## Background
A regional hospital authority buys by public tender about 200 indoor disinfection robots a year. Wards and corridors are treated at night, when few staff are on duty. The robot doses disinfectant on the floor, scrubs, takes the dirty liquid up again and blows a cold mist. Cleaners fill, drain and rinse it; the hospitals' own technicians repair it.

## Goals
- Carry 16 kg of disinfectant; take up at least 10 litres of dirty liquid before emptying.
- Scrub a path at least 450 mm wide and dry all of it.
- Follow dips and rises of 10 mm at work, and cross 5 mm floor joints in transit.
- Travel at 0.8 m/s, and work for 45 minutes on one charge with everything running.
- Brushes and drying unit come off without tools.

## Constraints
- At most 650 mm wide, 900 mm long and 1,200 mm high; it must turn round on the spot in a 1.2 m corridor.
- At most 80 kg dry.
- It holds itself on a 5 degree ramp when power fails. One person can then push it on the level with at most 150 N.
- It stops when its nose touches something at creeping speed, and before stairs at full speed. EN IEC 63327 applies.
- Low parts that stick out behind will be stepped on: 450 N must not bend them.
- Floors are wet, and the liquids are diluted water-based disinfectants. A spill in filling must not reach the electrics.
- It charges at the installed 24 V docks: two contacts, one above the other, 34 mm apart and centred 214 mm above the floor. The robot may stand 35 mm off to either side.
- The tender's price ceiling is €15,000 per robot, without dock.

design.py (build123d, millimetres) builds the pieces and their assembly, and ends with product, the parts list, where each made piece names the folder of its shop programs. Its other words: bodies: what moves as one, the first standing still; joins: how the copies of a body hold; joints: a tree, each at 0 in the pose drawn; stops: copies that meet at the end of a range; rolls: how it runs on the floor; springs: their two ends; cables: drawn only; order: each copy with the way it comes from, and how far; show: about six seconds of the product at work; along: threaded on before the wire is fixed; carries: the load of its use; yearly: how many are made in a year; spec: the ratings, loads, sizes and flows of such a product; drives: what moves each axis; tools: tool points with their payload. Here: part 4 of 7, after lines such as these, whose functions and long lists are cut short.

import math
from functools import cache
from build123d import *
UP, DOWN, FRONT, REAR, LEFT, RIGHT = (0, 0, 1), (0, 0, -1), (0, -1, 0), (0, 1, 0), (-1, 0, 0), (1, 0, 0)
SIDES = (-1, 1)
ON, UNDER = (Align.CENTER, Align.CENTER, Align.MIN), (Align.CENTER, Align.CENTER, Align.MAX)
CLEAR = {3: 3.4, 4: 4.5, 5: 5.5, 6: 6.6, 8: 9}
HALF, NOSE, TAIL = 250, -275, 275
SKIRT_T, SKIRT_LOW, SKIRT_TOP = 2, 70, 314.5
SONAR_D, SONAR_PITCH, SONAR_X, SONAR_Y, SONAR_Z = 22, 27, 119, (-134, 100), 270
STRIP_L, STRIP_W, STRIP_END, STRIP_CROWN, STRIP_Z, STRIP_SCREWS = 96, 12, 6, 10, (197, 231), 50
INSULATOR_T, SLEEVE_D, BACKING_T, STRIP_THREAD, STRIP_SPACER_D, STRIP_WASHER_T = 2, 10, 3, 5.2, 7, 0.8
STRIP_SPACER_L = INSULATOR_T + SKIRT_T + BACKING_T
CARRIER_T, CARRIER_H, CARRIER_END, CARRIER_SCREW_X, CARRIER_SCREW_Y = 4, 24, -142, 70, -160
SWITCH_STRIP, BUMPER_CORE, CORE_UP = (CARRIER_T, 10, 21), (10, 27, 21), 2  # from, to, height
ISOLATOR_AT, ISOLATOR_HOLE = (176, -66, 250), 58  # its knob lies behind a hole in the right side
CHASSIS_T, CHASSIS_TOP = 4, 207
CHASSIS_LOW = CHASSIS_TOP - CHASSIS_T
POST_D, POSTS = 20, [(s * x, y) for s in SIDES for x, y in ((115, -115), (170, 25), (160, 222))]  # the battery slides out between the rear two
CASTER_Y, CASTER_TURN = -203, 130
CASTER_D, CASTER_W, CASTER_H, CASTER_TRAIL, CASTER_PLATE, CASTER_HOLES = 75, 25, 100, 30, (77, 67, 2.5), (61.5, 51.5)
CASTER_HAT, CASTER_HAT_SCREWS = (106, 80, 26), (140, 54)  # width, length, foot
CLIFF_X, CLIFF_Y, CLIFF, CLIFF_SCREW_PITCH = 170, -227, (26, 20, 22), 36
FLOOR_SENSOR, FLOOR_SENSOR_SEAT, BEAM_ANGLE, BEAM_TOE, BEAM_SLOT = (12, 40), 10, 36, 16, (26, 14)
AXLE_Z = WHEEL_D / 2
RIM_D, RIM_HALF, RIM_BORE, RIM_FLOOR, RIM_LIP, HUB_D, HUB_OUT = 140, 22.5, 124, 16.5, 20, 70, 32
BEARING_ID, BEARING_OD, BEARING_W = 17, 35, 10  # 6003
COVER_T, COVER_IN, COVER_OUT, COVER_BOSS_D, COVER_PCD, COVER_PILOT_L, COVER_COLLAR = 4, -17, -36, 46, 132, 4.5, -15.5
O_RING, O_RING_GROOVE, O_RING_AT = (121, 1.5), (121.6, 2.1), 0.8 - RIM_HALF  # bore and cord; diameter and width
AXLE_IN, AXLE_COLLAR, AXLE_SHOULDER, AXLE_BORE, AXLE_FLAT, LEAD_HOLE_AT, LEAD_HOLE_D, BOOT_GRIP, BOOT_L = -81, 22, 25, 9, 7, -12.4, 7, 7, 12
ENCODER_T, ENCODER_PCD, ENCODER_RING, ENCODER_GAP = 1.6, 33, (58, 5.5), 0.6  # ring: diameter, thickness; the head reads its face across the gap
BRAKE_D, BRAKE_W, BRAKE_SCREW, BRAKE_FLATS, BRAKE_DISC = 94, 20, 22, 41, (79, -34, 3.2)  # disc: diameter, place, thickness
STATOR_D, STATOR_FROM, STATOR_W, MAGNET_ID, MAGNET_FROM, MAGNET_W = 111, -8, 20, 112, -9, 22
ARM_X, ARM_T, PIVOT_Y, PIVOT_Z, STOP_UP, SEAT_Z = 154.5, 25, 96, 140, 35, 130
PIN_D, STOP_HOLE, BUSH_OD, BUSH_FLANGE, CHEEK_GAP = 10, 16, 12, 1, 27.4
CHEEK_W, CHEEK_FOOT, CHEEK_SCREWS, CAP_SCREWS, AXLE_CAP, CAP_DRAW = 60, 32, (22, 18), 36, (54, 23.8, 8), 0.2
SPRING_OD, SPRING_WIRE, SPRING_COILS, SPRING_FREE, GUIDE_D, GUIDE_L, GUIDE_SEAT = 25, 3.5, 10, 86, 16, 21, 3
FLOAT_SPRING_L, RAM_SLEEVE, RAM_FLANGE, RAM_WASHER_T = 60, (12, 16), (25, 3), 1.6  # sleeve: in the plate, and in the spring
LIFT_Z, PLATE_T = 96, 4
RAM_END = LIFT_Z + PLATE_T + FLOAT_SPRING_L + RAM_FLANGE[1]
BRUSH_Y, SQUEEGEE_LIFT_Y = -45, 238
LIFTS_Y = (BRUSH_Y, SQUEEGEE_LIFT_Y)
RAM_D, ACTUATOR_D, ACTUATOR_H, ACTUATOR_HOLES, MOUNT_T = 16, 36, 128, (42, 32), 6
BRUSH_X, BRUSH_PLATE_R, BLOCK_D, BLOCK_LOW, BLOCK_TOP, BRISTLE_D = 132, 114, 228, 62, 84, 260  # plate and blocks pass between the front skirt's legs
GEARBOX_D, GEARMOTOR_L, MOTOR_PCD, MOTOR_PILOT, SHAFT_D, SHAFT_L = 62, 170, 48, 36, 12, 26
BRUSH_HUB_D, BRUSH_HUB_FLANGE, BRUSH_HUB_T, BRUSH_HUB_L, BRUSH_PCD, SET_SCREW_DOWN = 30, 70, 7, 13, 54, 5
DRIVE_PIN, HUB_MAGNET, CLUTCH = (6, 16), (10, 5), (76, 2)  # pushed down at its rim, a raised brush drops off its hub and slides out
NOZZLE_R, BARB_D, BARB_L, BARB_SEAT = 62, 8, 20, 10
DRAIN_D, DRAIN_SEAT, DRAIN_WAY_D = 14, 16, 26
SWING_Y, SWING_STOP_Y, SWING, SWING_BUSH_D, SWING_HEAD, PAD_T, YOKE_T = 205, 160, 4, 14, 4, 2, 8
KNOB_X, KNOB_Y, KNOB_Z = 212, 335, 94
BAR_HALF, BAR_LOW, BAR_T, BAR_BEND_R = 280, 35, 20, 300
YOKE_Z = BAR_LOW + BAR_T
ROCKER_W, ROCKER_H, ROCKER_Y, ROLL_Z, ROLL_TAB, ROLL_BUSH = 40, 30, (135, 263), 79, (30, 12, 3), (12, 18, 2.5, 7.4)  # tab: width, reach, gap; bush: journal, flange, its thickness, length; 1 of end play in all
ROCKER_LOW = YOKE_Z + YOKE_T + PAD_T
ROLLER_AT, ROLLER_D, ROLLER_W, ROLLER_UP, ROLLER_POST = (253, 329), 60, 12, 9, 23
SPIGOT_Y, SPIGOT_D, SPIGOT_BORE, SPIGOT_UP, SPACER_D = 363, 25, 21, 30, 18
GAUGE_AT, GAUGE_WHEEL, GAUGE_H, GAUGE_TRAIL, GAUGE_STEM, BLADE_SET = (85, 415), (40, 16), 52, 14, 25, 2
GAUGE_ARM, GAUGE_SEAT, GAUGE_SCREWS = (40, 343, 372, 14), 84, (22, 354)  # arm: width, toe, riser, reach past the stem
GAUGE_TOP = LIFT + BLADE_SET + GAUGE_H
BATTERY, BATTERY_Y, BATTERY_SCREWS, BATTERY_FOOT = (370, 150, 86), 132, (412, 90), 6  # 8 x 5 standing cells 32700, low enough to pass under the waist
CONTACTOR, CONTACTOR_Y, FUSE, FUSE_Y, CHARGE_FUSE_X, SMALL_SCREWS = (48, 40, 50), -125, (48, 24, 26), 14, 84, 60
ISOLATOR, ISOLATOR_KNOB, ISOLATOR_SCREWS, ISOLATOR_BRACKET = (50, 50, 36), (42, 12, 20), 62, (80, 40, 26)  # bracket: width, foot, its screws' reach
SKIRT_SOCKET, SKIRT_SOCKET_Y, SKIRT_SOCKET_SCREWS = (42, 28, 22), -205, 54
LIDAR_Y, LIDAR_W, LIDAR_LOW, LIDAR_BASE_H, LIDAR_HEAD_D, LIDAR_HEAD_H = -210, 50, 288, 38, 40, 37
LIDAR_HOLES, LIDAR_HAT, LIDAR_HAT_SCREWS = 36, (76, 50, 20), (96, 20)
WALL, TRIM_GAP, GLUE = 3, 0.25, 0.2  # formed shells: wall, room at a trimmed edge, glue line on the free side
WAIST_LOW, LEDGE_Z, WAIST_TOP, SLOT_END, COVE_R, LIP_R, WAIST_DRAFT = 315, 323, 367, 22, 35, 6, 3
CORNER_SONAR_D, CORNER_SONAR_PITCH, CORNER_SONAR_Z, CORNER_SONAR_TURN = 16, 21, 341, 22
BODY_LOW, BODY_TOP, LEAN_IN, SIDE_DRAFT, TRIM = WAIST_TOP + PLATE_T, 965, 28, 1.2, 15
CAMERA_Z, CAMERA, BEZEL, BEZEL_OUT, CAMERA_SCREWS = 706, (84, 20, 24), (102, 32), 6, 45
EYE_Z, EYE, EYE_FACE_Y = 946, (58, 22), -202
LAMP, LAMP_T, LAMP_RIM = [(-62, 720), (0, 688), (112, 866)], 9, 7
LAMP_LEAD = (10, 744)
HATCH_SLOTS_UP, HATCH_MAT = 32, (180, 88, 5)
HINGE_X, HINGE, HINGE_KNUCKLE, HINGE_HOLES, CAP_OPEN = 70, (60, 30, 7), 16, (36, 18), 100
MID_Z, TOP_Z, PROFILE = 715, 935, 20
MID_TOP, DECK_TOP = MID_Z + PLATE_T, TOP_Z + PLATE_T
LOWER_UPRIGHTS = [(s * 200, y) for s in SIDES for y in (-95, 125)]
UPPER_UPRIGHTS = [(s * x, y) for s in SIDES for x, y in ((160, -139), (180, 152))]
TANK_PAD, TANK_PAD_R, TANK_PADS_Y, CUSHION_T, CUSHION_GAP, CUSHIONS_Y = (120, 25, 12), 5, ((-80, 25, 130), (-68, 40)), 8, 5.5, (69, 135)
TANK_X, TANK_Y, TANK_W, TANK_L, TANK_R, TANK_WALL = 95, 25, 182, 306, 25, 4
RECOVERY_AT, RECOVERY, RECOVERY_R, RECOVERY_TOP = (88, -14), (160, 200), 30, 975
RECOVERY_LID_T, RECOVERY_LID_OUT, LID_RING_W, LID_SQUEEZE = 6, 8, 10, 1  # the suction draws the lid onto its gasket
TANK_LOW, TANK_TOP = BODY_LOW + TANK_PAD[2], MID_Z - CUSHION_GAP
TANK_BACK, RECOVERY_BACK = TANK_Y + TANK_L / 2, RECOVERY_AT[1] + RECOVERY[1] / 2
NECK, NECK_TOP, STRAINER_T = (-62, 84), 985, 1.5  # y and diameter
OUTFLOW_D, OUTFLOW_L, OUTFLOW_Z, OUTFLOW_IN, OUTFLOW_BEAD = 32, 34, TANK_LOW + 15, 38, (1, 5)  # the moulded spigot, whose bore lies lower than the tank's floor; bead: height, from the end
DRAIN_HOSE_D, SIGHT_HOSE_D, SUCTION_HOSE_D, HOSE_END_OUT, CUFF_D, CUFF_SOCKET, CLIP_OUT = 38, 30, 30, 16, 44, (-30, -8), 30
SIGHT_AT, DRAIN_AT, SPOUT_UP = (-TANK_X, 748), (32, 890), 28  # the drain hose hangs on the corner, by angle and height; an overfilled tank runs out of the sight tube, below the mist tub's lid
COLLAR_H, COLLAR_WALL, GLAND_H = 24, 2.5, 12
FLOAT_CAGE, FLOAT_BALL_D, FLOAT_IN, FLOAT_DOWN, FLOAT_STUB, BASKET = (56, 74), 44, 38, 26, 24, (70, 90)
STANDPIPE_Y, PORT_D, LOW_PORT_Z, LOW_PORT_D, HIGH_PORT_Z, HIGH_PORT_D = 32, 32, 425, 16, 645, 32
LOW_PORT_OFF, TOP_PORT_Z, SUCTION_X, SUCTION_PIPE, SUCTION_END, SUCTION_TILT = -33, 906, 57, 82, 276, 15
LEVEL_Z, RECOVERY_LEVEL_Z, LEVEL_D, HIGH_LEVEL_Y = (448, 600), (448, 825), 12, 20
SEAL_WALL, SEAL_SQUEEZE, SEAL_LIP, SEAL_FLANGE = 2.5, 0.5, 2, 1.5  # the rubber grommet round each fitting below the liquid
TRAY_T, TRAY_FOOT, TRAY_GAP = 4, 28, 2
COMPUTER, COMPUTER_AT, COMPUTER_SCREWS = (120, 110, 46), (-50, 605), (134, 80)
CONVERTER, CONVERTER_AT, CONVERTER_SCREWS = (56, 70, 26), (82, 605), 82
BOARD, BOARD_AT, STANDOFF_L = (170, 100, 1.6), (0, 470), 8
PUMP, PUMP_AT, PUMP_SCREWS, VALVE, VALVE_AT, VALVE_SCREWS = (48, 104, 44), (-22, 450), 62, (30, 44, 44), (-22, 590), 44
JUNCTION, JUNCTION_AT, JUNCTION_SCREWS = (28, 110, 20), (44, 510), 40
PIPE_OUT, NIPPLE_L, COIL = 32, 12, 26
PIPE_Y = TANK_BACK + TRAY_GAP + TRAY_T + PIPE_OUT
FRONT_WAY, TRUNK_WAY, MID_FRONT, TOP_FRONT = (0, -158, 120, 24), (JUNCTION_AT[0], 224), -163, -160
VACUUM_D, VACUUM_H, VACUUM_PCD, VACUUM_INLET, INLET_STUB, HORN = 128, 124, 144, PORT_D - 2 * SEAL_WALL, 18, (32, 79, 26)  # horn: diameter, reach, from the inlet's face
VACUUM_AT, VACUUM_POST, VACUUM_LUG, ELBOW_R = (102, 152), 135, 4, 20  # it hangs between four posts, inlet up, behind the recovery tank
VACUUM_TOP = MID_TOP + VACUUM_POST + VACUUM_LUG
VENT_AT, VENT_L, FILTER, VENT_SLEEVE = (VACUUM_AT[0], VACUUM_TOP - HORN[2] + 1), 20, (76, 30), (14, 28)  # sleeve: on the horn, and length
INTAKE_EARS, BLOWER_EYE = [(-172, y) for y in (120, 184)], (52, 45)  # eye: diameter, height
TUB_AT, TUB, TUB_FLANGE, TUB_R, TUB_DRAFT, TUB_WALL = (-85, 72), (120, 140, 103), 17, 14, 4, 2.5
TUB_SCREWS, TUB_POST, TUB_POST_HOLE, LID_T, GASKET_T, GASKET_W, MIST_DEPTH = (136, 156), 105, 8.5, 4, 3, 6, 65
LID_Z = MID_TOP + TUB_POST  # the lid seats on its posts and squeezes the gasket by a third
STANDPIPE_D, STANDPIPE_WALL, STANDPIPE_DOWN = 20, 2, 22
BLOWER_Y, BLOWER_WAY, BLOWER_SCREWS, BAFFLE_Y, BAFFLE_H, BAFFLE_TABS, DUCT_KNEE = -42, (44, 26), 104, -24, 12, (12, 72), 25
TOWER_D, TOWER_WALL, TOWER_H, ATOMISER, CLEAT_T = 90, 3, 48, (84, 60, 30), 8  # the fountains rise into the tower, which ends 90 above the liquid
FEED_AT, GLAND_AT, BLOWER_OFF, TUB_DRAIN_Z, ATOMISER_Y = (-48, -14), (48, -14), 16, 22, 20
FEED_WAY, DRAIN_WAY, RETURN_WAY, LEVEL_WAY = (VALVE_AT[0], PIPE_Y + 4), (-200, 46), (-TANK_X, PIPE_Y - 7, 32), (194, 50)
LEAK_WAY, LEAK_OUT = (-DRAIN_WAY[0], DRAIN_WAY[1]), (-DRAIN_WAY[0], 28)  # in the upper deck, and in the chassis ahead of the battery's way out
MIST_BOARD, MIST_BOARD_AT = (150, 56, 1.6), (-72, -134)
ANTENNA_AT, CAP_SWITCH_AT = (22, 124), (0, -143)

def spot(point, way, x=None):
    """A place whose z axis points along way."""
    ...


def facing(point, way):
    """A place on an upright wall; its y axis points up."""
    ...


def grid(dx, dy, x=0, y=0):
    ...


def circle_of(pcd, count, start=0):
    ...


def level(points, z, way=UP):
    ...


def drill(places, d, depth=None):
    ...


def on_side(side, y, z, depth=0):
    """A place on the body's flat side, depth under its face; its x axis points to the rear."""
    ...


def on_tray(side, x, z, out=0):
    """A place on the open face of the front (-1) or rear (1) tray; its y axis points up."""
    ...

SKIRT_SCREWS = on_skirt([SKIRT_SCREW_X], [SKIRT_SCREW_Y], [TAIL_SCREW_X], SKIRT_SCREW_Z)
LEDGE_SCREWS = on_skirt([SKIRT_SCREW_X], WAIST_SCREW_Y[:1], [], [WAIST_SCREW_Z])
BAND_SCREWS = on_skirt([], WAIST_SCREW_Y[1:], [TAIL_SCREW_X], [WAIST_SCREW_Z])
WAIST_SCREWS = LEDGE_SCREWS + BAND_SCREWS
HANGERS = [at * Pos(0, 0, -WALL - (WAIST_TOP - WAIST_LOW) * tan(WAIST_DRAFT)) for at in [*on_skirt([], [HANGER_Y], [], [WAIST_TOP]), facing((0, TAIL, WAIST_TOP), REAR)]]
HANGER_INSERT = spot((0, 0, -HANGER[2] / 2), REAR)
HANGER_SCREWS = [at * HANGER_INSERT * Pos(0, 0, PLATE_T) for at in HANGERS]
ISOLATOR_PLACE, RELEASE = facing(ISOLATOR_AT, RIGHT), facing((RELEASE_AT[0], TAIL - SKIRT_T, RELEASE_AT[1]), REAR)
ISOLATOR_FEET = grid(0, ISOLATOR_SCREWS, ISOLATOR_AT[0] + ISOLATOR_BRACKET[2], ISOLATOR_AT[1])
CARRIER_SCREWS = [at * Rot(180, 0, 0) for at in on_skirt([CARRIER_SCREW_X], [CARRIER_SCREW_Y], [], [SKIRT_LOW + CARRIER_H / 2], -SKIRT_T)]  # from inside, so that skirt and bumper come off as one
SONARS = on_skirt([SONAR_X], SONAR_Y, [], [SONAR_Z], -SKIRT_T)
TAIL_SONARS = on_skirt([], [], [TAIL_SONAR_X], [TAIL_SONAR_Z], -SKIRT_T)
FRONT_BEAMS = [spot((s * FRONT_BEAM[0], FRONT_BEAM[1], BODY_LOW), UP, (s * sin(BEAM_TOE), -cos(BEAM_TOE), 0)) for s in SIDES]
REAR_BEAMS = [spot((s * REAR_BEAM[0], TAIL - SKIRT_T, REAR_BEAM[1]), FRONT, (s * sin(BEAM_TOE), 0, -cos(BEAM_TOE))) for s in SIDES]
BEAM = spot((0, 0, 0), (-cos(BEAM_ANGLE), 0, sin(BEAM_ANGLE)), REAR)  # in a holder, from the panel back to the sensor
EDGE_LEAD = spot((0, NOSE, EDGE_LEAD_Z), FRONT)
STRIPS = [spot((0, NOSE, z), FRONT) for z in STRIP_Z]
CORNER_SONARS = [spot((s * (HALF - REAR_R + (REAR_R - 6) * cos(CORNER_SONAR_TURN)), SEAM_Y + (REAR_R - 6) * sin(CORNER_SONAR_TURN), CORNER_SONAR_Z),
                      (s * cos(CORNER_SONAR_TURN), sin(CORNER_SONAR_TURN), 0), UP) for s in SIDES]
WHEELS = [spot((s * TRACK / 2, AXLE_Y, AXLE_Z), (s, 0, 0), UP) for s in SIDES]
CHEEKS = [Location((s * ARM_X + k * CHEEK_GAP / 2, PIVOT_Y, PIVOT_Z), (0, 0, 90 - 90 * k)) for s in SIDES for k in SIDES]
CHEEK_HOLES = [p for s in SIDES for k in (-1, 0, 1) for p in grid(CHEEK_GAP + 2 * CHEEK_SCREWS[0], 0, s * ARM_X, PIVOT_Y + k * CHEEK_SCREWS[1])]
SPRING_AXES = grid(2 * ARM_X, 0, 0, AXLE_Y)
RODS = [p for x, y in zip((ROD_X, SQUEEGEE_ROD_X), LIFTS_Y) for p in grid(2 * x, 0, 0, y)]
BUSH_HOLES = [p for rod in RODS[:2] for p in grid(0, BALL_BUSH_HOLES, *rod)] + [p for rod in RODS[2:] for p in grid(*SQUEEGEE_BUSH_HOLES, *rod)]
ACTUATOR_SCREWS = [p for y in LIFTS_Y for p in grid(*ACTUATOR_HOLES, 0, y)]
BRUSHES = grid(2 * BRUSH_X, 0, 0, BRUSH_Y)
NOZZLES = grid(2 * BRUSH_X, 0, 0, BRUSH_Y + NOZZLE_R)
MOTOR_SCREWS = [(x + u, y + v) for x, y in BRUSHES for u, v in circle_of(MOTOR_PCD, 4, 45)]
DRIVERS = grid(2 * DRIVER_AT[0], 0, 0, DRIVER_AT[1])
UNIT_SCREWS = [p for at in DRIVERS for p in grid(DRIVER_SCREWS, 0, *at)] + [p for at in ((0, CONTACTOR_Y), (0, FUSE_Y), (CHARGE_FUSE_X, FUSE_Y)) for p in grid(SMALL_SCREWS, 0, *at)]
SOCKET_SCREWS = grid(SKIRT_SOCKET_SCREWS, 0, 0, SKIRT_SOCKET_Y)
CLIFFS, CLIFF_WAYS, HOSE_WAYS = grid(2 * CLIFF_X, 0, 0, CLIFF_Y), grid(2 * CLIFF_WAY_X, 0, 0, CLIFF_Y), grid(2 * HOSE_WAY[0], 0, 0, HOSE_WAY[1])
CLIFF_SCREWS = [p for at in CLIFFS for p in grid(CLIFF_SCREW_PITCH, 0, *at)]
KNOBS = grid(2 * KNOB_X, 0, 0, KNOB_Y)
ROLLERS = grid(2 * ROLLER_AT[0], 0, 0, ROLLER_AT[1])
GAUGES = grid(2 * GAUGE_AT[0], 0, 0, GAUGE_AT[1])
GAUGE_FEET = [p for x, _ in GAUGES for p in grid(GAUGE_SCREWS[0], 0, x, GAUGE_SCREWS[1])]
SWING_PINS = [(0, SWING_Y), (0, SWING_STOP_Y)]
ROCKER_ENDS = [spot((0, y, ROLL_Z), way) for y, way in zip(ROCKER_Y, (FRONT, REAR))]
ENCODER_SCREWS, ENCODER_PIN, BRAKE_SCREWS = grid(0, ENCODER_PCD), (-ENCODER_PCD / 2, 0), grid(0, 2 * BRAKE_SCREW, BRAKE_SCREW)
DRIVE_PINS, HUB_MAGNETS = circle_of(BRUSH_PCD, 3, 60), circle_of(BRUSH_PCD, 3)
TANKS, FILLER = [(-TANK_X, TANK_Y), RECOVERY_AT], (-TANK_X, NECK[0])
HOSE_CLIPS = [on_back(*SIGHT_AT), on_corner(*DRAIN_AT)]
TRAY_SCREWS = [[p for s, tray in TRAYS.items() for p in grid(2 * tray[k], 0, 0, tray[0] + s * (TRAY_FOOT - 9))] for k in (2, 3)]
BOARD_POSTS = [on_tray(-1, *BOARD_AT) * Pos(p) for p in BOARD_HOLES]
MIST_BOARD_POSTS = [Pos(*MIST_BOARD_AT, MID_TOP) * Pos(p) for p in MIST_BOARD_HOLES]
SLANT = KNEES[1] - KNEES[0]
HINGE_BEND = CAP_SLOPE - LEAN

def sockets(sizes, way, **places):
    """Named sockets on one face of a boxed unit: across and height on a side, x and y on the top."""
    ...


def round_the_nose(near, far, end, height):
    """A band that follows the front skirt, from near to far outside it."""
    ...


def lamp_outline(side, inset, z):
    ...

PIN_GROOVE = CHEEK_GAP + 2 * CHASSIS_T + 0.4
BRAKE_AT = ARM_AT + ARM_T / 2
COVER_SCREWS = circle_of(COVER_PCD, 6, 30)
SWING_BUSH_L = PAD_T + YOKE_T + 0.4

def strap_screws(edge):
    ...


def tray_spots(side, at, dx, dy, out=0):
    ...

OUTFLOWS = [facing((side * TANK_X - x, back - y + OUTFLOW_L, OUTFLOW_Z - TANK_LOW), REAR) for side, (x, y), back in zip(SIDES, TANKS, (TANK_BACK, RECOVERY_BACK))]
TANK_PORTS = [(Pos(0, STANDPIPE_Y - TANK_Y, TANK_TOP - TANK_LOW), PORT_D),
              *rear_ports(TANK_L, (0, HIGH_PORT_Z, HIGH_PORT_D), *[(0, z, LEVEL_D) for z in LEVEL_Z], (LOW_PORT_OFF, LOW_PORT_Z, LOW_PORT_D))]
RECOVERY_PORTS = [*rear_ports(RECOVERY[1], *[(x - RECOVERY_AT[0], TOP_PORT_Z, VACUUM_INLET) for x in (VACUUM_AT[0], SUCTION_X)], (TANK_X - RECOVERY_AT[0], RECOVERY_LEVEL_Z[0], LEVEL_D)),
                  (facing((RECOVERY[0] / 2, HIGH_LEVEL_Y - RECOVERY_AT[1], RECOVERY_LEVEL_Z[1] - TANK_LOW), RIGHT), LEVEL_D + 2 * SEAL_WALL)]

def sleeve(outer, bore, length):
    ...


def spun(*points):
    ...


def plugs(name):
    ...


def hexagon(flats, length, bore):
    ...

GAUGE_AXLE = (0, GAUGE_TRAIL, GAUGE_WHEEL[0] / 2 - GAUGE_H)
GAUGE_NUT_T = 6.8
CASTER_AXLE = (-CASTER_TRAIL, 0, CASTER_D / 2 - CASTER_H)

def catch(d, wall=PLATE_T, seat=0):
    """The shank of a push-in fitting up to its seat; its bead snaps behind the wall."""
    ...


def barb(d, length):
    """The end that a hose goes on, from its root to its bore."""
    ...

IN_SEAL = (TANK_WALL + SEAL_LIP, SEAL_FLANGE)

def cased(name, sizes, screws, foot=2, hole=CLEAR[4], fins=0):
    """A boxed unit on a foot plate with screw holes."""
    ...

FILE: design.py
@cache
def make_isolator():
    with BuildPart() as switch:
        add(cased("Isolator", ISOLATOR, (ISOLATOR_SCREWS, 0)))
        with Locations((0, 0, ISOLATOR[2])):
            Cylinder(ISOLATOR_KNOB[0] / 2, 5, align=ON)
            Box(ISOLATOR_KNOB[0] - 3, *ISOLATOR_KNOB[1:], align=ON)
    return switch.part


@cache
def make_skirt_socket():
    return cased("Skirt socket", SKIRT_SOCKET, (SKIRT_SOCKET_SCREWS, 0))


@cache
def make_floor_sensor():
    r, length = FLOOR_SENSOR[0] / 2, FLOOR_SENSOR[1]
    return spun((0, 0.5), (r - 2, 0.5), (r - 2, 0), (r, 0), (r, length - 6), (r - 2.5, length), (0, length))

@cache
def make_computer():
    return cased("Computer", COMPUTER, COMPUTER_SCREWS, fins=13)


@cache
def make_converter():
    return cased("Converter", CONVERTER, (0, CONVERTER_SCREWS), fins=6)


@cache
def make_cliff_sensor():
    return cased("Cliff sensor", CLIFF, (CLIFF_SCREW_PITCH, 0), hole=CLEAR[3])


@cache
def make_junction_box():
    return cased("Junction box", JUNCTION, (JUNCTION_SCREWS, 0))


@cache
def make_grommet(d):
    r, t = d / 2, PLATE_T
    return spun((r - 3, 1.5), (r + 1.2, 1.5), (r + 1.2, 0), (r, 0), (r, -t), (r + 1.2, -t), (r, -t - 1.5), (r - 3, -t - 1.5))


@cache
def make_hose_gland(d, hose):
    """A grommet whose sleeve grips the hose, above the rim of the pan."""
    r, t, bore = d / 2, PLATE_T, hose / 2
    return spun((bore, GLAND_H), (bore + 1.5, GLAND_H), (r - 1, 1.5), (r + 1.2, 1.5), (r + 1.2, 0), (r, 0), (r, -t), (r + 1.2, -t), (r, -t - 1.5), (bore + 1, -t - 1.5))


@cache
def make_lidar():
    with BuildPart() as base:
        Box(LIDAR_W, LIDAR_W - 2, LIDAR_BASE_H, align=ON)
        fillet(base.edges().filter_by(Axis.Z), 6)
        drill(grid(LIDAR_HOLES, LIDAR_HOLES), 3, 6)
        with Locations((0, 0, LIDAR_BASE_H - 12)):
            add(spun((0, 0), (8.1, 0), (8.1, 3.2), (5.05, 3.2), (5.05, 12), (0, 12)), mode=Mode.SUBTRACT)
        plugs("Lidar")
    return base.part


@cache
def make_lidar_head():
    r, h = LIDAR_HEAD_D / 2, LIDAR_HEAD_H
    with BuildPart() as head:
        add(spun((0, -11.9), (8, -11.9), (8, -8.9), (5, -8.9), (5, 0.5), (r, 0.5), (r, h - 3), (r - 3, h), (0, h)))
        drill([spot((x, -r, h - 14), FRONT) for x in (-6, 6)], 8, 3)
    return head.part


def sonar(d, pitch, reach):
    with BuildPart() as pair:
        Box(pitch + d + (6 if d > 20 else 0), d + 2, 14, align=UNDER)
        with Locations(*grid(pitch, 0)):
            add(spun((0, 0), (d / 2, 0), (d / 2, reach - 0.8), (d / 2 - 0.8, reach), (d / 2 - 3, reach), (d / 2 - 3, reach - 0.6), (0, reach - 0.6)))
    return pair.part


@cache
def make_sonar():
    with BuildPart() as pair:
        add(sonar(SONAR_D, SONAR_PITCH, SKIRT_T + 2))
        plugs("Sonar")
    return pair.part


@cache
def make_corner_sonar():
    return sonar(CORNER_SONAR_D, CORNER_SONAR_PITCH, 7.5)


@cache
def make_safety_edge():
    return round_the_nose(*SWITCH_STRIP[:2], CARRIER_END, SWITCH_STRIP[2])


@cache
def make_bumper_core():
    return round_the_nose(*BUMPER_CORE[:2], CARRIER_END, BUMPER_CORE[2])


@cache
def make_depth_camera():
    with BuildPart() as camera:
        with BuildSketch():
            SlotOverall(*CAMERA[:2])
        extrude(amount=-CAMERA[2])
        for x, d in ((-32, 7), (-14, 11), (17, 9), (32, 7)):  # two imagers, projector, colour lens
            drill([(x, 0)], d, 1)
        drill(level(grid(CAMERA_SCREWS, 0), -CAMERA[2]), 3, 4)
    return camera.part


@cache
def make_top_camera():
    with BuildPart() as camera:
        with BuildSketch():
            SlotOverall(*EYE)
        extrude(amount=-30)
        fillet(camera.edges().group_by(Axis.Z)[-1], 2)
        drill([Pos()], 12, 1)
    return camera.part


@cache
def make_signal_lamp():
    with BuildPart() as lamp:
        extrude(lamp_outline(1, LAMP_RIM + 4.7, -2), amount=4, dir=UP)
    return lamp.part


def hinge_leaf(way, low, high):
    length, width, t = HINGE
    r = HINGE_KNUCKLE / 2
    with BuildPart() as leaf:
        with Locations((0, way * (width + r + 0.3) / 2, t / 2 - r)):
            Box(length, width - r - 0.3, t)
        with Locations(((low + high) / 2, way * r / 2 * 1.2, t / 2 - r)):
            Box(high - low, 1.2 * r, t)
        with Locations(spot((low, 0, 0), RIGHT)):
            Cylinder(r, high - low, align=ON)
        with Locations(*level(grid(HINGE_HOLES[0], 0, 0, way * HINGE_HOLES[1]), t - r)):
            CounterSinkHole(3.2, 6.72, None, 90)
    return leaf.part


@cache
def make_hinge_fixed_leaf():
    with BuildPart() as leaf:
        add(hinge_leaf(-1, -HINGE[0] / 2, 5))
        with Locations(spot((0, 0, 0), RIGHT)):
            Cylinder(4, HINGE[0] / 2, align=ON)
        with Locations(Rot(CAP_OPEN - HINGE_BEND, 0, 0)), Locations((-8, 11, HINGE[2] - HINGE_KNUCKLE / 2)):
            Box(8, 16, 6, align=ON)  # the stop
    return leaf.part


@cache
def make_hinge_moving_leaf():
    with BuildPart() as leaf:
        add(hinge_leaf(1, 5.2, HINGE[0] / 2))
        drill([spot((0, 0, 0), RIGHT)], 8.04)
    return leaf.part


def panel_switch(*head):
    """A 22 mm switch: collar and head in front of the panel, thread and contacts behind it."""
    return spun((0, -47), (10.5, -47), (10.5, -13), (11, -13), (11, 0), (14.75, 0), (14.75, 11), *head)


@cache
def make_stop_button():
    return panel_switch((9, 11), (9, 20), (20, 20), (20, 31), (15, 37), (0, 39))


@cache
def make_key_switch():
    with BuildPart() as switch:
        add(panel_switch((9, 13), (0, 13)))
        with Locations((0, 0, 22)):
            Box(2.5, 18, 22)
    return switch.part


@cache
def make_switch_nut():
    return sleeve(29, 22, 6)


@cache
def make_loudspeaker():
    return spun((23, 0), (26, 0), (26, 4), (14, 13), (14, 22), (0, 22), (0, 8), (9, 8))


@cache
def make_antenna():
    return spun((0, -14), (6, -14), (6, 0), (16, 0), (16, 6), (6, 12), (4, 80), (0, 82))


@cache
def make_cap_switch():
    return spun((0, -20), (6, -20), (6, 0), (9, 0), (9, 18), (0, 18))


@cache
def make_deck_nut():
    return hexagon(17, 4, 12)


@cache
def make_tank_cap(d):
    r = d / 2
    with BuildPart() as cap:
        add(spun((0, 0), (r - 1, 0), (r - 1, -15), (r, -16), (r + 4, -16), (r + 4, 3), (r + 2, 5), (0, 5)))
        with Locations((0, 0, 5)):
            Box(d - 10, 8, 14, align=ON)
    return cap.part


@cache
def make_strainer():
    r, t = NECK[1] / 2 - TANK_WALL - 0.6, STRAINER_T
    with BuildPart() as basket:
        add(spun((0, -90), (r - 8, -90), (r, -12), (r, 0), (r + 3, 0), (r + 3, t), (r - t, t), (r - t, -12), (r - 8 - t, t - 90), (0, t - 90)))
        drill([(0, 0), *circle_of(20, 6), *circle_of(40, 12)], 4)
    return basket.part


@cache
def make_port_grommet():
    r, low = PORT_D / 2, TANK_TOP - TANK_WALL - 3 - MID_TOP
    bore = STANDPIPE_D / 2 - 0.3
    return spun((bore, 0), (r, 0), (r, -PLATE_T - 1), (r + 0.5, -PLATE_T - 2), (r + 0.5, low + 1), (r - 0.5, low), (bore, low))


def tank_fitting(d, way, coil=0):
    """A push-in elbow with a shank of d, and a barb that points along way."""
    reach = PIPE_Y - TANK_BACK
    with BuildPart() as fitting:
        add(spun((0, -IN_SEAL[0] - 4), *catch(d, *IN_SEAL), (d / 2 + 4, SEAL_FLANGE), (d / 2 + 4, 5), (8, 5), (8, reach + 9), (0, reach + 9)))
        with Locations(spot((0, 0, reach), way)):
            add(spun((0, 0), (BARB_D / 2, 0), *barb(BARB_D, BARB_L), (0, BARB_L)))
            if coil:
                Box(coil, coil, coil + 6, align=UNDER)
            drill([(0, 0, BARB_L / 2)], BARB_D - 3, BARB_L / 2)
        drill([Pos()], BARB_D - 2, reach + BARB_D / 2)
    return fitting.part


@cache
def make_tank_outlet():
    return tank_fitting(LOW_PORT_D, LEFT)


@cache
def make_hose_end(d):
    """The smooth cuff that is moulded on a hose of d; it is stretched over the tank's beaded spigot."""
    bore, r, start = OUTFLOW_D / 2 - 0.25, DRAIN_HOSE_D / 2, 5 - OUTFLOW_L
    return spun((bore, start), (r, start), (r, 2), (d / 2, HOSE_END_OUT), (d / 2 - 3, HOSE_END_OUT), (bore, 2))


@cache
def make_hose_clamp():
    r = DRAIN_HOSE_D / 2
    with BuildPart() as clamp:
        add(sleeve(2 * r + 1.2, 2 * r - 0.4, 9))
        with Locations(spot((0, r + 4.2, 4.5), RIGHT)):  # the worm in its housing
            Cylinder(4, 22)
    return clamp.part


@cache
def make_hose_clip(d, reach, mouth):
    with BuildPart() as clip:
        with BuildSketch(Plane.XZ):
            Rectangle(20, 12, align=(Align.CENTER, Align.MIN))
            with Locations((0, reach)):
                Circle(d / 2 + 3)
                Circle(d / 2, mode=Mode.SUBTRACT)
                Rectangle(mouth, d, align=(Align.CENTER, Align.MIN), mode=Mode.SUBTRACT)
        extrude(amount=8, both=True)
        drill([(0, 0, reach)], 8.5, reach - 4)
        drill([(0, 0, 4)], CLEAR[4], 4)
    return clip.part


def cuff(hose, *top):
    """A hose's free end; the hose is screwed and bonded into its socket, and its collar hangs on the clip."""
    r, (mouth, floor) = CUFF_D / 2, CUFF_SOCKET
    return spun((hose / 2 - 3, floor), (hose / 2, floor), (hose / 2, mouth), (r, mouth), (r, 8), (r + 3, 8), (r + 3, 12), (r, 12), *top)


@cache
def make_drain_cuff():
    r = CUFF_D / 2
    return cuff(DRAIN_HOSE_D, (r, 16), (r + 3, 16), (r + 3, 32), (r + 1, 34), (0, 34), (0, 30), (DRAIN_HOSE_D / 2 - 3, 30))


@cache
def make_sight_spout():
    r, top = CUFF_D / 2, SPOUT_UP + 18
    with BuildPart() as spout:
        add(cuff(SIGHT_HOSE_D, (r, top), (0, top), (0, top - 3), (r - 4, top - 3), (r - 4, 0)))
        with Locations(spot((0, r - 8, SPOUT_UP), REAR)):
            Cylinder(14, 30, align=ON)
        drill([spot((0, r + 22, SPOUT_UP), REAR)], 24, r + 22)
    return spout.part


@cache
def make_flush_drain(wall):
    """Its flat head is sealed to the floor that it drains, and its barb points down."""
    bore = DRAIN_D / 2 - 1.5
    return spun((bore, 1), (DRAIN_SEAT / 2 + 3, 1), (DRAIN_SEAT / 2 + 4, 0), *catch(DRAIN_SEAT, wall)[::-1], (DRAIN_D / 2, -wall - 4), *[(r, -wall - z) for r, z in barb(DRAIN_D, BARB_L)])


FLOAT_AT = Vector(VACUUM_AT[0], RECOVERY_BACK - FLOAT_IN, TOP_PORT_Z - FLOAT_DOWN)
FLOAT_REST = 2 + FLOAT_BALL_D / 2 - FLOAT_CAGE[1]
FLOAT_RISE = -FLOAT_REST - math.sqrt(FLOAT_BALL_D ** 2 - (VACUUM_INLET - 4) ** 2) / 2


@cache
def make_float_cage():
    """Pushed from inside through the tank's grommet into the vacuum elbow; its windows are screened, and the ball shuts the seat before water or slosh reach it."""
    (d, length), r, bore = FLOAT_CAGE, VACUUM_INLET / 2, FLOAT_BALL_D / 2 + 0.4
    collar, end = FLOAT_IN - IN_SEAL[0], FLOAT_IN + FLOAT_STUB
    with BuildPart() as cage:
        add(spun((0, -length), (d / 2, -length), (d / 2, 4), (r + 3, 4), (r + 3, FLOAT_DOWN + r + 3), (0, FLOAT_DOWN + r + 3), (0, 0), (bore, 0), (bore, 2 - length), (0, 2 - length)))
        with Locations(spot((0, 0, FLOAT_DOWN), REAR)):
            add(spun((0, 0), (r, 0), (r, collar - 3), (r + 3, collar - 3), (r + 3, collar), (r, collar), (r, end - 2), (r - 1, end), (0, end)))
        drill([Pos()], VACUUM_INLET - 4, FLOAT_DOWN + r)
        drill([spot((0, end, FLOAT_DOWN), REAR)], VACUUM_INLET - 5, end)
        with Locations((0, 0, -length / 2)), PolarLocations(d / 2, 6):
            Box(20, 16, length - 12, mode=Mode.SUBTRACT)
    return cage.part


def hose_elbow(first, second, bore, outer):
    """It comes up the z axis from first below the corner, and leaves along y to second."""
    with BuildPart() as elbow:
        with BuildLine(Plane.YZ) as way:
            FilletPolyline((0, -first), (0, 0), (second, 0), radius=ELBOW_R)
        with BuildSketch(Plane.XY.offset(-first)):
            Circle(outer / 2)
            Circle(bore / 2, mode=Mode.SUBTRACT)
        sweep(path=way.line)
    return elbow.part


@cache
def make_vacuum_elbow():
    return hose_elbow(TOP_PORT_Z - VACUUM_TOP - 1, RECOVERY_BACK + 4 - VACUUM_AT[1], VACUUM_INLET - 1.5, VACUUM_INLET + 6)


SUCTION_CUFF_L = 44


@cache
def make_suction_cuff():
    """Moulded on the hose; it pulls off the pipe by hand, to clear a clog or to take off the hatch or the shell."""
    return hose_elbow(SUCTION_CUFF_L, -ELBOW_R - 20, SPIGOT_D - 1, SUCTION_HOSE_D + 1)


@cache
def make_float_ball():
    with BuildPart() as ball:
        Sphere(FLOAT_BALL_D / 2)
    return ball.part


@cache
def make_debris_basket():
    """Pushed on the inlet's pipe, right under the lid; it keeps hair and grit, and breaks the jet."""
    pipe, r, length = SPIGOT_D / 2 - 0.02, BASKET[0] / 2, BASKET[1]
    with BuildPart() as basket:
        add(spun((0, -length), (r, -length), (r, 0), (pipe + 2, 0), (pipe + 2, 12), (pipe + 0.5, 12), (pipe, 11), (pipe, -2), (r - 1.5, -2), (r - 1.5, 1.5 - length), (0, 1.5 - length)))
        with Locations((0, 0, -length / 2)), PolarLocations(r - 1, 28):
            Box(6, 2, length - 12, mode=Mode.SUBTRACT)
    return basket.part


@cache
def make_return_valve():
    with BuildPart() as valve:
        add(tank_fitting(HIGH_PORT_D, REAR, COIL))
        plugs("Return valve")
    return valve.part


@cache
def make_suction_inlet():
    """Its pipe reaches past the float, so that no water is drawn into the motor, and out through the rear shell."""
    r, pipe, bore, end = VACUUM_INLET / 2, SPIGOT_D / 2, SPIGOT_BORE / 2, SUCTION_END - RECOVERY_BACK
    return spun((bore, -SUCTION_PIPE), (pipe, -SUCTION_PIPE), (pipe, -IN_SEAL[0] - 4), *catch(VACUUM_INLET, *IN_SEAL), (r + 4, SEAL_FLANGE), (r + 4, 5), (pipe, 5), (pipe, end - 2), (pipe - 1, end), (bore, end))


@cache
def make_level_sensor():
    return spun((0, -16), *catch(LEVEL_D, *IN_SEAL), (9, SEAL_FLANGE), (9, 5), (6, 5), (6, 16), (0, 16))


NIPPLES = {"Pump": sockets(PUMP, RIGHT, inlet=(LOW_PORT_Z - PUMP_AT[1], PIPE_OUT)) | sockets(PUMP, REAR, outlet=(0, PIPE_OUT)),
           "Diverter valve": sockets(VALVE, FRONT, inlet=(0, PIPE_OUT)) | sockets(VALVE, REAR, mist=(0, PIPE_OUT))
           | sockets(VALVE, RIGHT, left=(-14, PIPE_OUT)) | sockets(VALVE, LEFT, right=(-14, PIPE_OUT))}


def ported(name, sizes, screws):
    with BuildPart() as unit:
        add(cased(name, sizes, (screws, 0)))
        with Locations(*NIPPLES[name].values()):
            Cylinder(BARB_D / 2, NIPPLE_L, align=ON)
            drill([(0, 0, NIPPLE_L)], BARB_D - 3, NIPPLE_L)
    return unit.part


@cache
def make_pump():
    return ported("Pump", PUMP, PUMP_SCREWS)


@cache
def make_diverter_valve():
    return ported("Diverter valve", VALVE, VALVE_SCREWS)


@cache
def make_vacuum_motor():
    r, inlet, (horn, reach, height) = VACUUM_D / 2, VACUUM_INLET / 2, HORN
    with BuildPart() as motor:
        add(spun((inlet - 2, -INLET_STUB), (inlet - 1, -INLET_STUB), (inlet, 3 - INLET_STUB), (inlet, 0), (r - 4, 0), (r, 4), (r, 46), (r - 6, 52), (38, 56), (38, VACUUM_H - 14), (30, VACUUM_H), (0, VACUUM_H), (0, 20), (inlet - 2, 20)))
        with PolarLocations(VACUUM_PCD / 2 - 4, 4, 45):
            Box(24, 16, VACUUM_LUG, align=ON)
        drill(circle_of(VACUUM_PCD, 4, 45), CLEAR[4])
        with Locations(spot((0, reach, height), REAR)):  # the working air leaves here
            Cylinder(horn / 2, 30, align=UNDER)
            Hole(horn / 2 - 2, 28)
        plugs("Vacuum motor")
    return motor.part


@cache
def make_vent(spigot):
    """Pushed in from outside, through the shell into its sleeve."""
    r, bore, (d, h) = spigot / 2 + 1, spigot / 2 - 2, FILTER
    with BuildPart() as vent:
        add(spun((bore, -VENT_L), (bore + 1, -VENT_L), (bore + 2, 2 - VENT_L), (bore + 2, -WALL - 5), *catch(2 * r, WALL + 0.6), (r + 5, 0), (d / 2, 3), (d / 2, h), (d / 2 - 2, h), (d / 2 - 2, 6), (bore, 4)))
        with Locations(*[Location((0, 8 * k, h - 3), (35, 0, 0)) for k in range(-4, 5)]):  # louvres turn the air down
            louvres = Box(d, 1.2, 6, mode=Mode.PRIVATE)
        add(louvres & Solid.make_cylinder(d / 2 - 1, h))
    return vent.part


@cache
def make_vent_filter():
    r, h = FILTER[0] / 2 - 2, FILTER[1] - 7
    return spun((0, 6), (r, 6), (r, h), (0, h))


@cache
def make_hatch_mat():
    with BuildPart() as mat:
        Box(*HATCH_MAT, align=UNDER)
    return mat.part


@cache
def make_vent_sleeve(spigot):
    """Stretched by 3 per cent over its spigots."""
    r, bore, (grip, length) = spigot / 2, round(0.97 * spigot / 2, 1), VENT_SLEEVE
    return spun((bore, -grip), (r + 3, -grip), (r + 3, length - grip), (r + 2, length - grip), (bore, length - grip - 3))


@cache
def make_mist_blower():
    with BuildPart() as blower:
        with BuildSketch(Plane.XZ):
            with Locations((0, BLOWER_EYE[1])):
                Circle(40)
            with Locations((BLOWER_OFF, 22)):
                Rectangle(BLOWER_WAY[0] + 4, 44)
        extrude(amount=BLOWER_WAY[1] / 2 + 2, both=True)
        Box(BLOWER_SCREWS + 12, BLOWER_WAY[1] + 4, 2, align=ON)
        with Locations((BLOWER_OFF, 0, 0)):
            Box(*BLOWER_WAY, 40, align=ON, mode=Mode.SUBTRACT)
        drill([spot((0, -BLOWER_WAY[1] / 2 - 2, BLOWER_EYE[1]), FRONT)], BLOWER_EYE[0], 20)
        drill(grid(BLOWER_SCREWS, 0), CLEAR[4], 3)
        plugs("Mist blower")
    return blower.part


@cache
def make_atomiser():
    with BuildPart() as atomiser:
        Box(*ATOMISER, align=ON)
        fillet(atomiser.edges().filter_by(Axis.Z), 10)
        with Locations((0, 0, ATOMISER[2])), GridLocations(26, 28, 3, 2):  # six ceramic discs of 20 mm
            Hole(10, 6)
    return atomiser.part


@cache
def make_lead_gland():
    return spun((2.5, -8), *catch(BARB_SEAT), (7.5, 0), (7.5, 5), (6, 14), (2.5, 14))


# Where the copies stand

HOME = [Pos()]
LIFTS, LIFT_TOP = [(0, y) for y in LIFTS_Y], LIFT_Z + PLATE_T
FORK = Location((0, CASTER_Y, CASTER_H), (0, 0, CASTER_TURN))
ARMS = [spot((s * ARM_X, PIVOT_Y, PIVOT_Z), RIGHT) for s in SIDES]
PINS = [facing((s * (ARM_X - CHEEK_GAP / 2 - CHASSIS_T), PIVOT_Y, PIVOT_Z + up), (-s, 0, 0)) * Rot(0, 0, -90 * s) for s in SIDES for up in (0, STOP_UP)]
GUIDES = level(SPRING_AXES, SEAT_Z) + level(SPRING_AXES, CHASSIS_LOW, DOWN)
STRIP_SEATS = [at * seat for at in STRIPS for seat in level(grid(STRIP_SCREWS, 0), -SKIRT_T - BACKING_T, DOWN)]
STANDOFFS = BOARD_POSTS + MIST_BOARD_POSTS
TANK_PLACES = level(TANKS, TANK_LOW)
RETURN_PORT, *TANK_LEVELS, PUMP_PORT = [TANK_PLACES[0] * at for at, _ in TANK_PORTS[1:]]
VACUUM_PORT, SUCTION_PORT, *RECOVERY_LEVELS = [TANK_PLACES[1] * at for at, _ in RECOVERY_PORTS]
CUFFS = [at * spot((0, 0, CLIP_OUT), REAR, LEFT) for at in HOSE_CLIPS]
TRAY_FLOOR = DECK_TOP + TUB_WALL
RECOVERY_LID = Pos(*RECOVERY_AT, RECOVERY_TOP + GASKET_T - LID_SQUEEZE)
HOSE_ENDS = [tank * outflow for tank, outflow in zip(TANK_PLACES, OUTFLOWS)]
GAUGE_PLACES = level(GAUGES, GAUGE_TOP)
TUB_PLACE, LID = Pos(*TUB_AT, MID_TOP), Pos(*TUB_AT, LID_Z)
DUCT_WAY = Vector(SLANT.X, SLANT.Y, 0)
LAMPS = [on_side(s, *LAMP_LEAD) for s in SIDES]
LENSES = [at * Pos(0, 0, LAMP_T - 3) * Rot(90 - 90 * s, 0, 0) for at, s in zip(LAMPS, SIDES)]


def in_wheels(*along):
    return [wheel * Pos(0, 0, a) for wheel in WHEELS for a in along]


def on_each(hosts, places):
    return [host * at for host in hosts for at in places]


AT = {
    # Chassis and running gear
    "Chassis": HOME,
    "Caster bracket": [spot((0, CASTER_Y, CHASSIS_LOW), DOWN)],
    "Caster plate": [Pos(0, CASTER_Y, CASTER_H)],
    "Caster fork": [FORK],
    "Caster wheel": [FORK * spot(CASTER_AXLE, REAR)],
    "Caster tread": [FORK * spot(CASTER_AXLE, REAR)],
    "Caster bolt": level(grid(*CASTER_HOLES, 0, CASTER_Y), CASTER_H - CASTER_PLATE[2], DOWN),
    "Caster nut": level(grid(*CASTER_HOLES, 0, CASTER_Y), CASTER_H + CHASSIS_T),
    "Caster bracket screw": level(grid(*CASTER_HAT_SCREWS, 0, CASTER_Y), CHASSIS_LOW - CHASSIS_T, DOWN),
    "Caster bracket nut": level(grid(*CASTER_HAT_SCREWS, 0, CASTER_Y), CHASSIS_TOP),
    "Cheek": CHEEKS,
    "Cheek screw": level(CHEEK_HOLES, CHASSIS_LOW - CHASSIS_T, DOWN),
    "Pivot pin": PINS,
    "Pin clip": [at * Pos(0, 0, -PIN_GROOVE - 1.02) for at in PINS],
    "Suspension arm": ARMS,
    "Pivot bush": [arm * spot((0, 0, s * ARM_T / 2), (0, 0, s)) for arm in ARMS for s in SIDES],
    "Axle cap": level(SPRING_AXES, AXLE_Z - AXLE_FLAT - AXLE_CAP[2]),
    "Axle cap screw": level([p for at in SPRING_AXES for p in grid(0, CAP_SCREWS, *at)], AXLE_Z - AXLE_FLAT - AXLE_CAP[2], DOWN),
    "Spring guide": GUIDES,
    "Upper guide screw": [at * Pos(0, 0, GUIDE_L) for at in GUIDES[2:]],
    "Lower guide screw": [at * Pos(0, 0, GUIDE_L) for at in GUIDES[:2]],
    "Suspension spring": level(SPRING_AXES, SEAT_Z + GUIDE_SEAT),
    # Hub motors
    "Axle": WHEELS,
    "Wheel stator": WHEELS,
    "Magnet ring": in_wheels(MAGNET_FROM),
    "Encoder board": [at * Rot(180, 0, 0) for at in in_wheels(STATOR_FROM)],
    "Encoder screw": on_each(WHEELS, level(ENCODER_SCREWS, STATOR_FROM - ENCODER_T, DOWN)),
    "Encoder dowel": on_each(WHEELS, level([ENCODER_PIN], STATOR_FROM + 8 - ENCODER_T, DOWN)),
    "Encoder ring": in_wheels(COVER_PILOT_L - RIM_HALF),
    "Rim": WHEELS,
    "Tyre": WHEELS,
    "Wheel cover": WHEELS,
    "Cover screw": [wheel * at for wheel in WHEELS for at in level(COVER_SCREWS, -RIM_HALF - COVER_T, DOWN)],
    "Bearing inner ring": in_wheels(RIM_FLOOR, COVER_IN - BEARING_W),
    "Bearing outer ring": in_wheels(RIM_FLOOR, COVER_IN - BEARING_W),
    "Wheel seal": in_wheels(COVER_OUT),
    "Cover o-ring": in_wheels(O_RING_AT + O_RING_GROOVE[1] / 2),
    "Axle boot": in_wheels(AXLE_IN),
    "Wheel brake": in_wheels(BRAKE_AT),
    "Brake disc": in_wheels(BRAKE_DISC[1]),
    "Brake screw": on_each(WHEELS, level(BRAKE_SCREWS, BRAKE_AT - ARM_T, DOWN)),
    "Release body": [RELEASE],
    "Release knob": [RELEASE],
    "Release nut": [RELEASE * spot((0, 0, -CHASSIS_T), DOWN)],
    # Lifts
    "Ball bush": level(RODS[:2], CHASSIS_TOP),
    "Squeegee ball bush": level(RODS[2:], CHASSIS_TOP),
    "Ball bush screw": level(BUSH_HOLES, CHASSIS_TOP + MOUNT_T),
    "Lift actuator": level(LIFTS, CHASSIS_TOP),
    "Lift ram": level(LIFTS, RAM_END),
    "Actuator screw": level(ACTUATOR_SCREWS, CHASSIS_TOP + MOUNT_T),
    "Ram sleeve": level(LIFTS, LIFT_Z),
    "Brush spring": level(LIFTS[:1], LIFT_TOP),
    "Squeegee spring": level(LIFTS[1:], LIFT_TOP),
    "Ram washer": level(LIFTS, LIFT_Z, DOWN),
    "Ram screw": level(LIFTS, LIFT_Z - RAM_WASHER_T, DOWN),
    "Guide rod": level(RODS[:2], LIFT_TOP),
    "Squeegee rod": level(RODS[2:], LIFT_TOP),
    "Rod screw": level(RODS, LIFT_Z, DOWN),
    # Brush deck
    "Brush plate": [Pos(0, BRUSH_Y, LIFT_Z)],
    "Brush motor": level(BRUSHES, LIFT_TOP),
    "Brush motor shaft": level(BRUSHES, LIFT_TOP),
    "Brush motor screw": level(MOTOR_SCREWS, LIFT_Z, DOWN),
    "Brush hub": level(BRUSHES, BLOCK_TOP),
    "Hub set screw": [spot((x + SHAFT_D / 2 + 7, y, BLOCK_TOP - SET_SCREW_DOWN), RIGHT) for x, y in BRUSHES],
    "Drive pin": on_each(level(BRUSHES, BLOCK_TOP), level(DRIVE_PINS, BRUSH_HUB_T - DRIVE_PIN[1])),
    "Hub magnet": on_each(level(BRUSHES, BLOCK_TOP), level(HUB_MAGNETS, 0)),
    "Brush block": level(BRUSHES, BLOCK_LOW),
    "Brush clutch": level(BRUSHES, BLOCK_TOP - CLUTCH[1]),
    "Bristles": level(BRUSHES, BLOCK_LOW),
    "Hose barb": level(NOZZLES, LIFT_TOP) + [LID * Pos(*FEED_AT, LID_T)],
    "Drain barb": level([DRAIN_WAY, LEAK_OUT], CHASSIS_TOP),
    # Squeegee
    "Lift plate": [Pos(0, 0, LIFT_Z)],
    "Rocker": HOME,
    "Roll bush": ROCKER_ENDS,
    "Roll screw": [at * Pos(0, 0, ROLL_BUSH[3]) for at in ROCKER_ENDS],
    "Thrust pad": [Pos(0, 0, ROCKER_LOW - PAD_T)],
    "Swing bush": level(SWING_PINS, ROCKER_LOW, DOWN),

    "Swing screw": level(SWING_PINS, ROCKER_LOW - SWING_BUSH_L - SWING_HEAD, DOWN),
    "Squeegee yoke": [Pos(0, 0, YOKE_Z)],
    "Squeegee spacer": level(KNOBS, YOKE_Z + YOKE_T),
    "Squeegee knob": level(KNOBS, KNOB_Z),
    "Squeegee bar": HOME,
    "Front blade": HOME,
    "Rear blade": HOME,
    "Front strap": HOME,
    "Rear strap": HOME,
    "Strap screw": strap_screws(-1) + strap_screws(1),
    "Hose spigot": [Pos(0, SPIGOT_Y, BAR_LOW + BAR_T)],
    "Roller post": level(ROLLERS, YOKE_Z),
    "Corner roller": level(ROLLERS, YOKE_Z + ROLLER_UP),
    "Roller screw": level(ROLLERS, YOKE_Z + ROLLER_POST),
    "Castor arm": level(grid(2 * GAUGE_AT[0], 0), 0),
    "Castor arm screw": level(GAUGE_FEET, YOKE_Z + PLATE_T),
    "Gauge stem": GAUGE_PLACES,
    "Gauge fork": GAUGE_PLACES,
    "Gauge wheel": on_each(GAUGE_PLACES, [spot(GAUGE_AXLE, RIGHT)]),
    "Gauge nut": level(GAUGES, GAUGE_SEAT - GAUGE_NUT_T) + level(GAUGES, GAUGE_SEAT + PLATE_T),
    # Power and sensors of the base
    "Battery": [Pos(0, BATTERY_Y, CHASSIS_TOP)],
    "Battery screw": level(grid(*BATTERY_SCREWS, 0, BATTERY_Y), CHASSIS_TOP + BATTERY_FOOT),
    "Wheel driver": level(DRIVERS[:1], CHASSIS_TOP),
    "Brush driver": level(DRIVERS[1:], CHASSIS_TOP),
    "Contactor": [Pos(0, CONTACTOR_Y, CHASSIS_TOP)],
    "Fuse holder": [Pos(0, FUSE_Y, CHASSIS_TOP)],
    "Charge fuse": [Pos(CHARGE_FUSE_X, FUSE_Y, CHASSIS_TOP)],
    "Skirt socket": [Pos(0, SKIRT_SOCKET_Y, CHASSIS_TOP)],
    "Isolator bracket": [Pos(*ISOLATOR_AT[:2], CHASSIS_TOP)],
    "Isolator bracket screw": level(ISOLATOR_FEET, CHASSIS_TOP + PLATE_T),
    "Isolator": [ISOLATOR_PLACE],
    "Isolator screw": on_each([ISOLATOR_PLACE], level(grid(ISOLATOR_SCREWS, 0), 2)),
    "Socket screw": level(SOCKET_SCREWS, CHASSIS_TOP + 2),
    "Unit screw": level(UNIT_SCREWS + grid(*LIDAR_HAT_SCREWS, 0, LIDAR_Y), CHASSIS_TOP + 2),
    "Cliff sensor": level(CLIFFS, CHASSIS_LOW, DOWN),
    "Cliff sensor screw": level(CLIFF_SCREWS, CHASSIS_LOW - 2, DOWN),
    "Sensor holder": FRONT_BEAMS + REAR_BEAMS,
    "Floor sensor": on_each(FRONT_BEAMS + REAR_BEAMS, [BEAM * Pos(0, 0, FLOOR_SENSOR_SEAT)]),
    "Lidar bracket": [Pos(0, LIDAR_Y, CHASSIS_TOP)],
    "Lidar": [Pos(0, LIDAR_Y, LIDAR_LOW)],
    "Lidar head": [Pos(0, LIDAR_Y, LIDAR_LOW + LIDAR_BASE_H)],
    "Lidar screw": level(grid(LIDAR_HOLES, LIDAR_HOLES, 0, LIDAR_Y), LIDAR_LOW - SKIRT_T, DOWN),
    "Post": level(POSTS, CHASSIS_TOP),
    "Post screw": level(POSTS, CHASSIS_LOW, DOWN) + level(POSTS, BODY_LOW),
    # Skirts, bumper and waist
    "Front skirt": HOME,
    "Rear skirt": HOME,
    "Skirt screw": SKIRT_SCREWS,
    "Sonar": SONARS + TAIL_SONARS,
    "Strip insulator": STRIPS,
    "Charging strip": [at * Pos(0, 0, INSULATOR_T) for at in STRIPS],
    "Strip backing": [facing((0, NOSE + SKIRT_T + BACKING_T, sum(STRIP_Z) / 2), FRONT)],
    "Strip spacer": [at * Pos(0, 0, -STRIP_SPACER_L) for at in STRIP_SEATS],
    "Strip washer": STRIP_SEATS,
    "Strip screw": [at * Pos(0, 0, STRIP_WASHER_T) for at in STRIP_SEATS],
    "Bumper carrier": HOME,
    "Carrier screw": CARRIER_SCREWS,
    "Bumper": HOME,
    "Safety edge": [Pos(0, 0, CORE_UP)],
    "Bumper core": [Pos(0, 0, CORE_UP)],
    "Lead sleeve": [EDGE_LEAD * spot((0, 0, CARRIER_T), DOWN)],
    "Waist": HOME,
    "Ledge block": [at * Pos(0, 0, -SKIRT_T) for at in LEDGE_SCREWS],
    "Band block": [at * Pos(0, 0, -SKIRT_T) for at in BAND_SCREWS],
    "Waist hanger": HANGERS,
    "Hanger insert": on_each(HANGERS, [HANGER_INSERT]),
    "Hanger screw": HANGER_SCREWS,
    "Waist insert": [at * Pos(0, 0, -SKIRT_T) for at in WAIST_SCREWS],
    "Waist screw": WAIST_SCREWS,
    "Corner sonar": CORNER_SONARS,
    # Frame and electronics of the body
    "Upper deck": [Pos(0, 0, WAIST_TOP)],
    "Cable collar": [Pos(*FRONT_WAY[:2], BODY_LOW)],
    "Deck rim": [Pos(0, 0, BODY_LOW)],
    "Deck drain": [Pos(*LEAK_WAY, BODY_LOW)],
    "Middle deck": [Pos(0, 0, MID_Z)],
    "Top deck": [Pos(0, 0, TOP_Z)],
    "Lower upright": level(LOWER_UPRIGHTS, BODY_LOW),
    "Upper upright": level(UPPER_UPRIGHTS, MID_TOP),
    "Upright screw": level(LOWER_UPRIGHTS, WAIST_TOP, DOWN) + level(UPPER_UPRIGHTS, MID_Z, DOWN) + level(LOWER_UPRIGHTS, MID_TOP) + level(UPPER_UPRIGHTS, DECK_TOP),
    "Electronics tray": HOME,
    "Pump tray": HOME,
    "Tray screw": level(TRAY_SCREWS[0], BODY_LOW + TRAY_T) + level(TRAY_SCREWS[1], MID_TOP),
    "Computer": [on_tray(-1, *COMPUTER_AT)],
    "Converter": [on_tray(-1, *CONVERTER_AT)],
    "Electronics screw": tray_spots(-1, COMPUTER_AT, *COMPUTER_SCREWS, 2) + tray_spots(-1, CONVERTER_AT, 0, CONVERTER_SCREWS, 2),
    "Control board": [on_tray(-1, *BOARD_AT, STANDOFF_L)],
    "Mist board": [Pos(*MIST_BOARD_AT, MID_TOP + STANDOFF_L)],
    "Board standoff": STANDOFFS,
    "Board screw": [at * Pos(0, 0, STANDOFF_L + BOARD[2]) for at in STANDOFFS],
    "Antenna": [Pos(*ANTENNA_AT, DECK_TOP)],
    "Cap switch": [Pos(*CAP_SWITCH_AT, DECK_TOP)],
    "Deck nut": level([ANTENNA_AT, CAP_SWITCH_AT], TOP_Z, DOWN),
    # Tanks, suction and mist
    "Tank pad": [Pos(x, y, BODY_LOW) for (x, _), rows in zip(TANKS, TANK_PADS_Y) for y in rows],
    "Tank cushion": [Pos(-TANK_X, y, MID_Z - CUSHION_T) for y in CUSHIONS_Y],
    "Tank": TANK_PLACES[:1],
    "Recovery tank": TANK_PLACES[1:],
    "Tank cap": level([FILLER], NECK_TOP + STRAINER_T),
    "Recovery lid": [RECOVERY_LID],
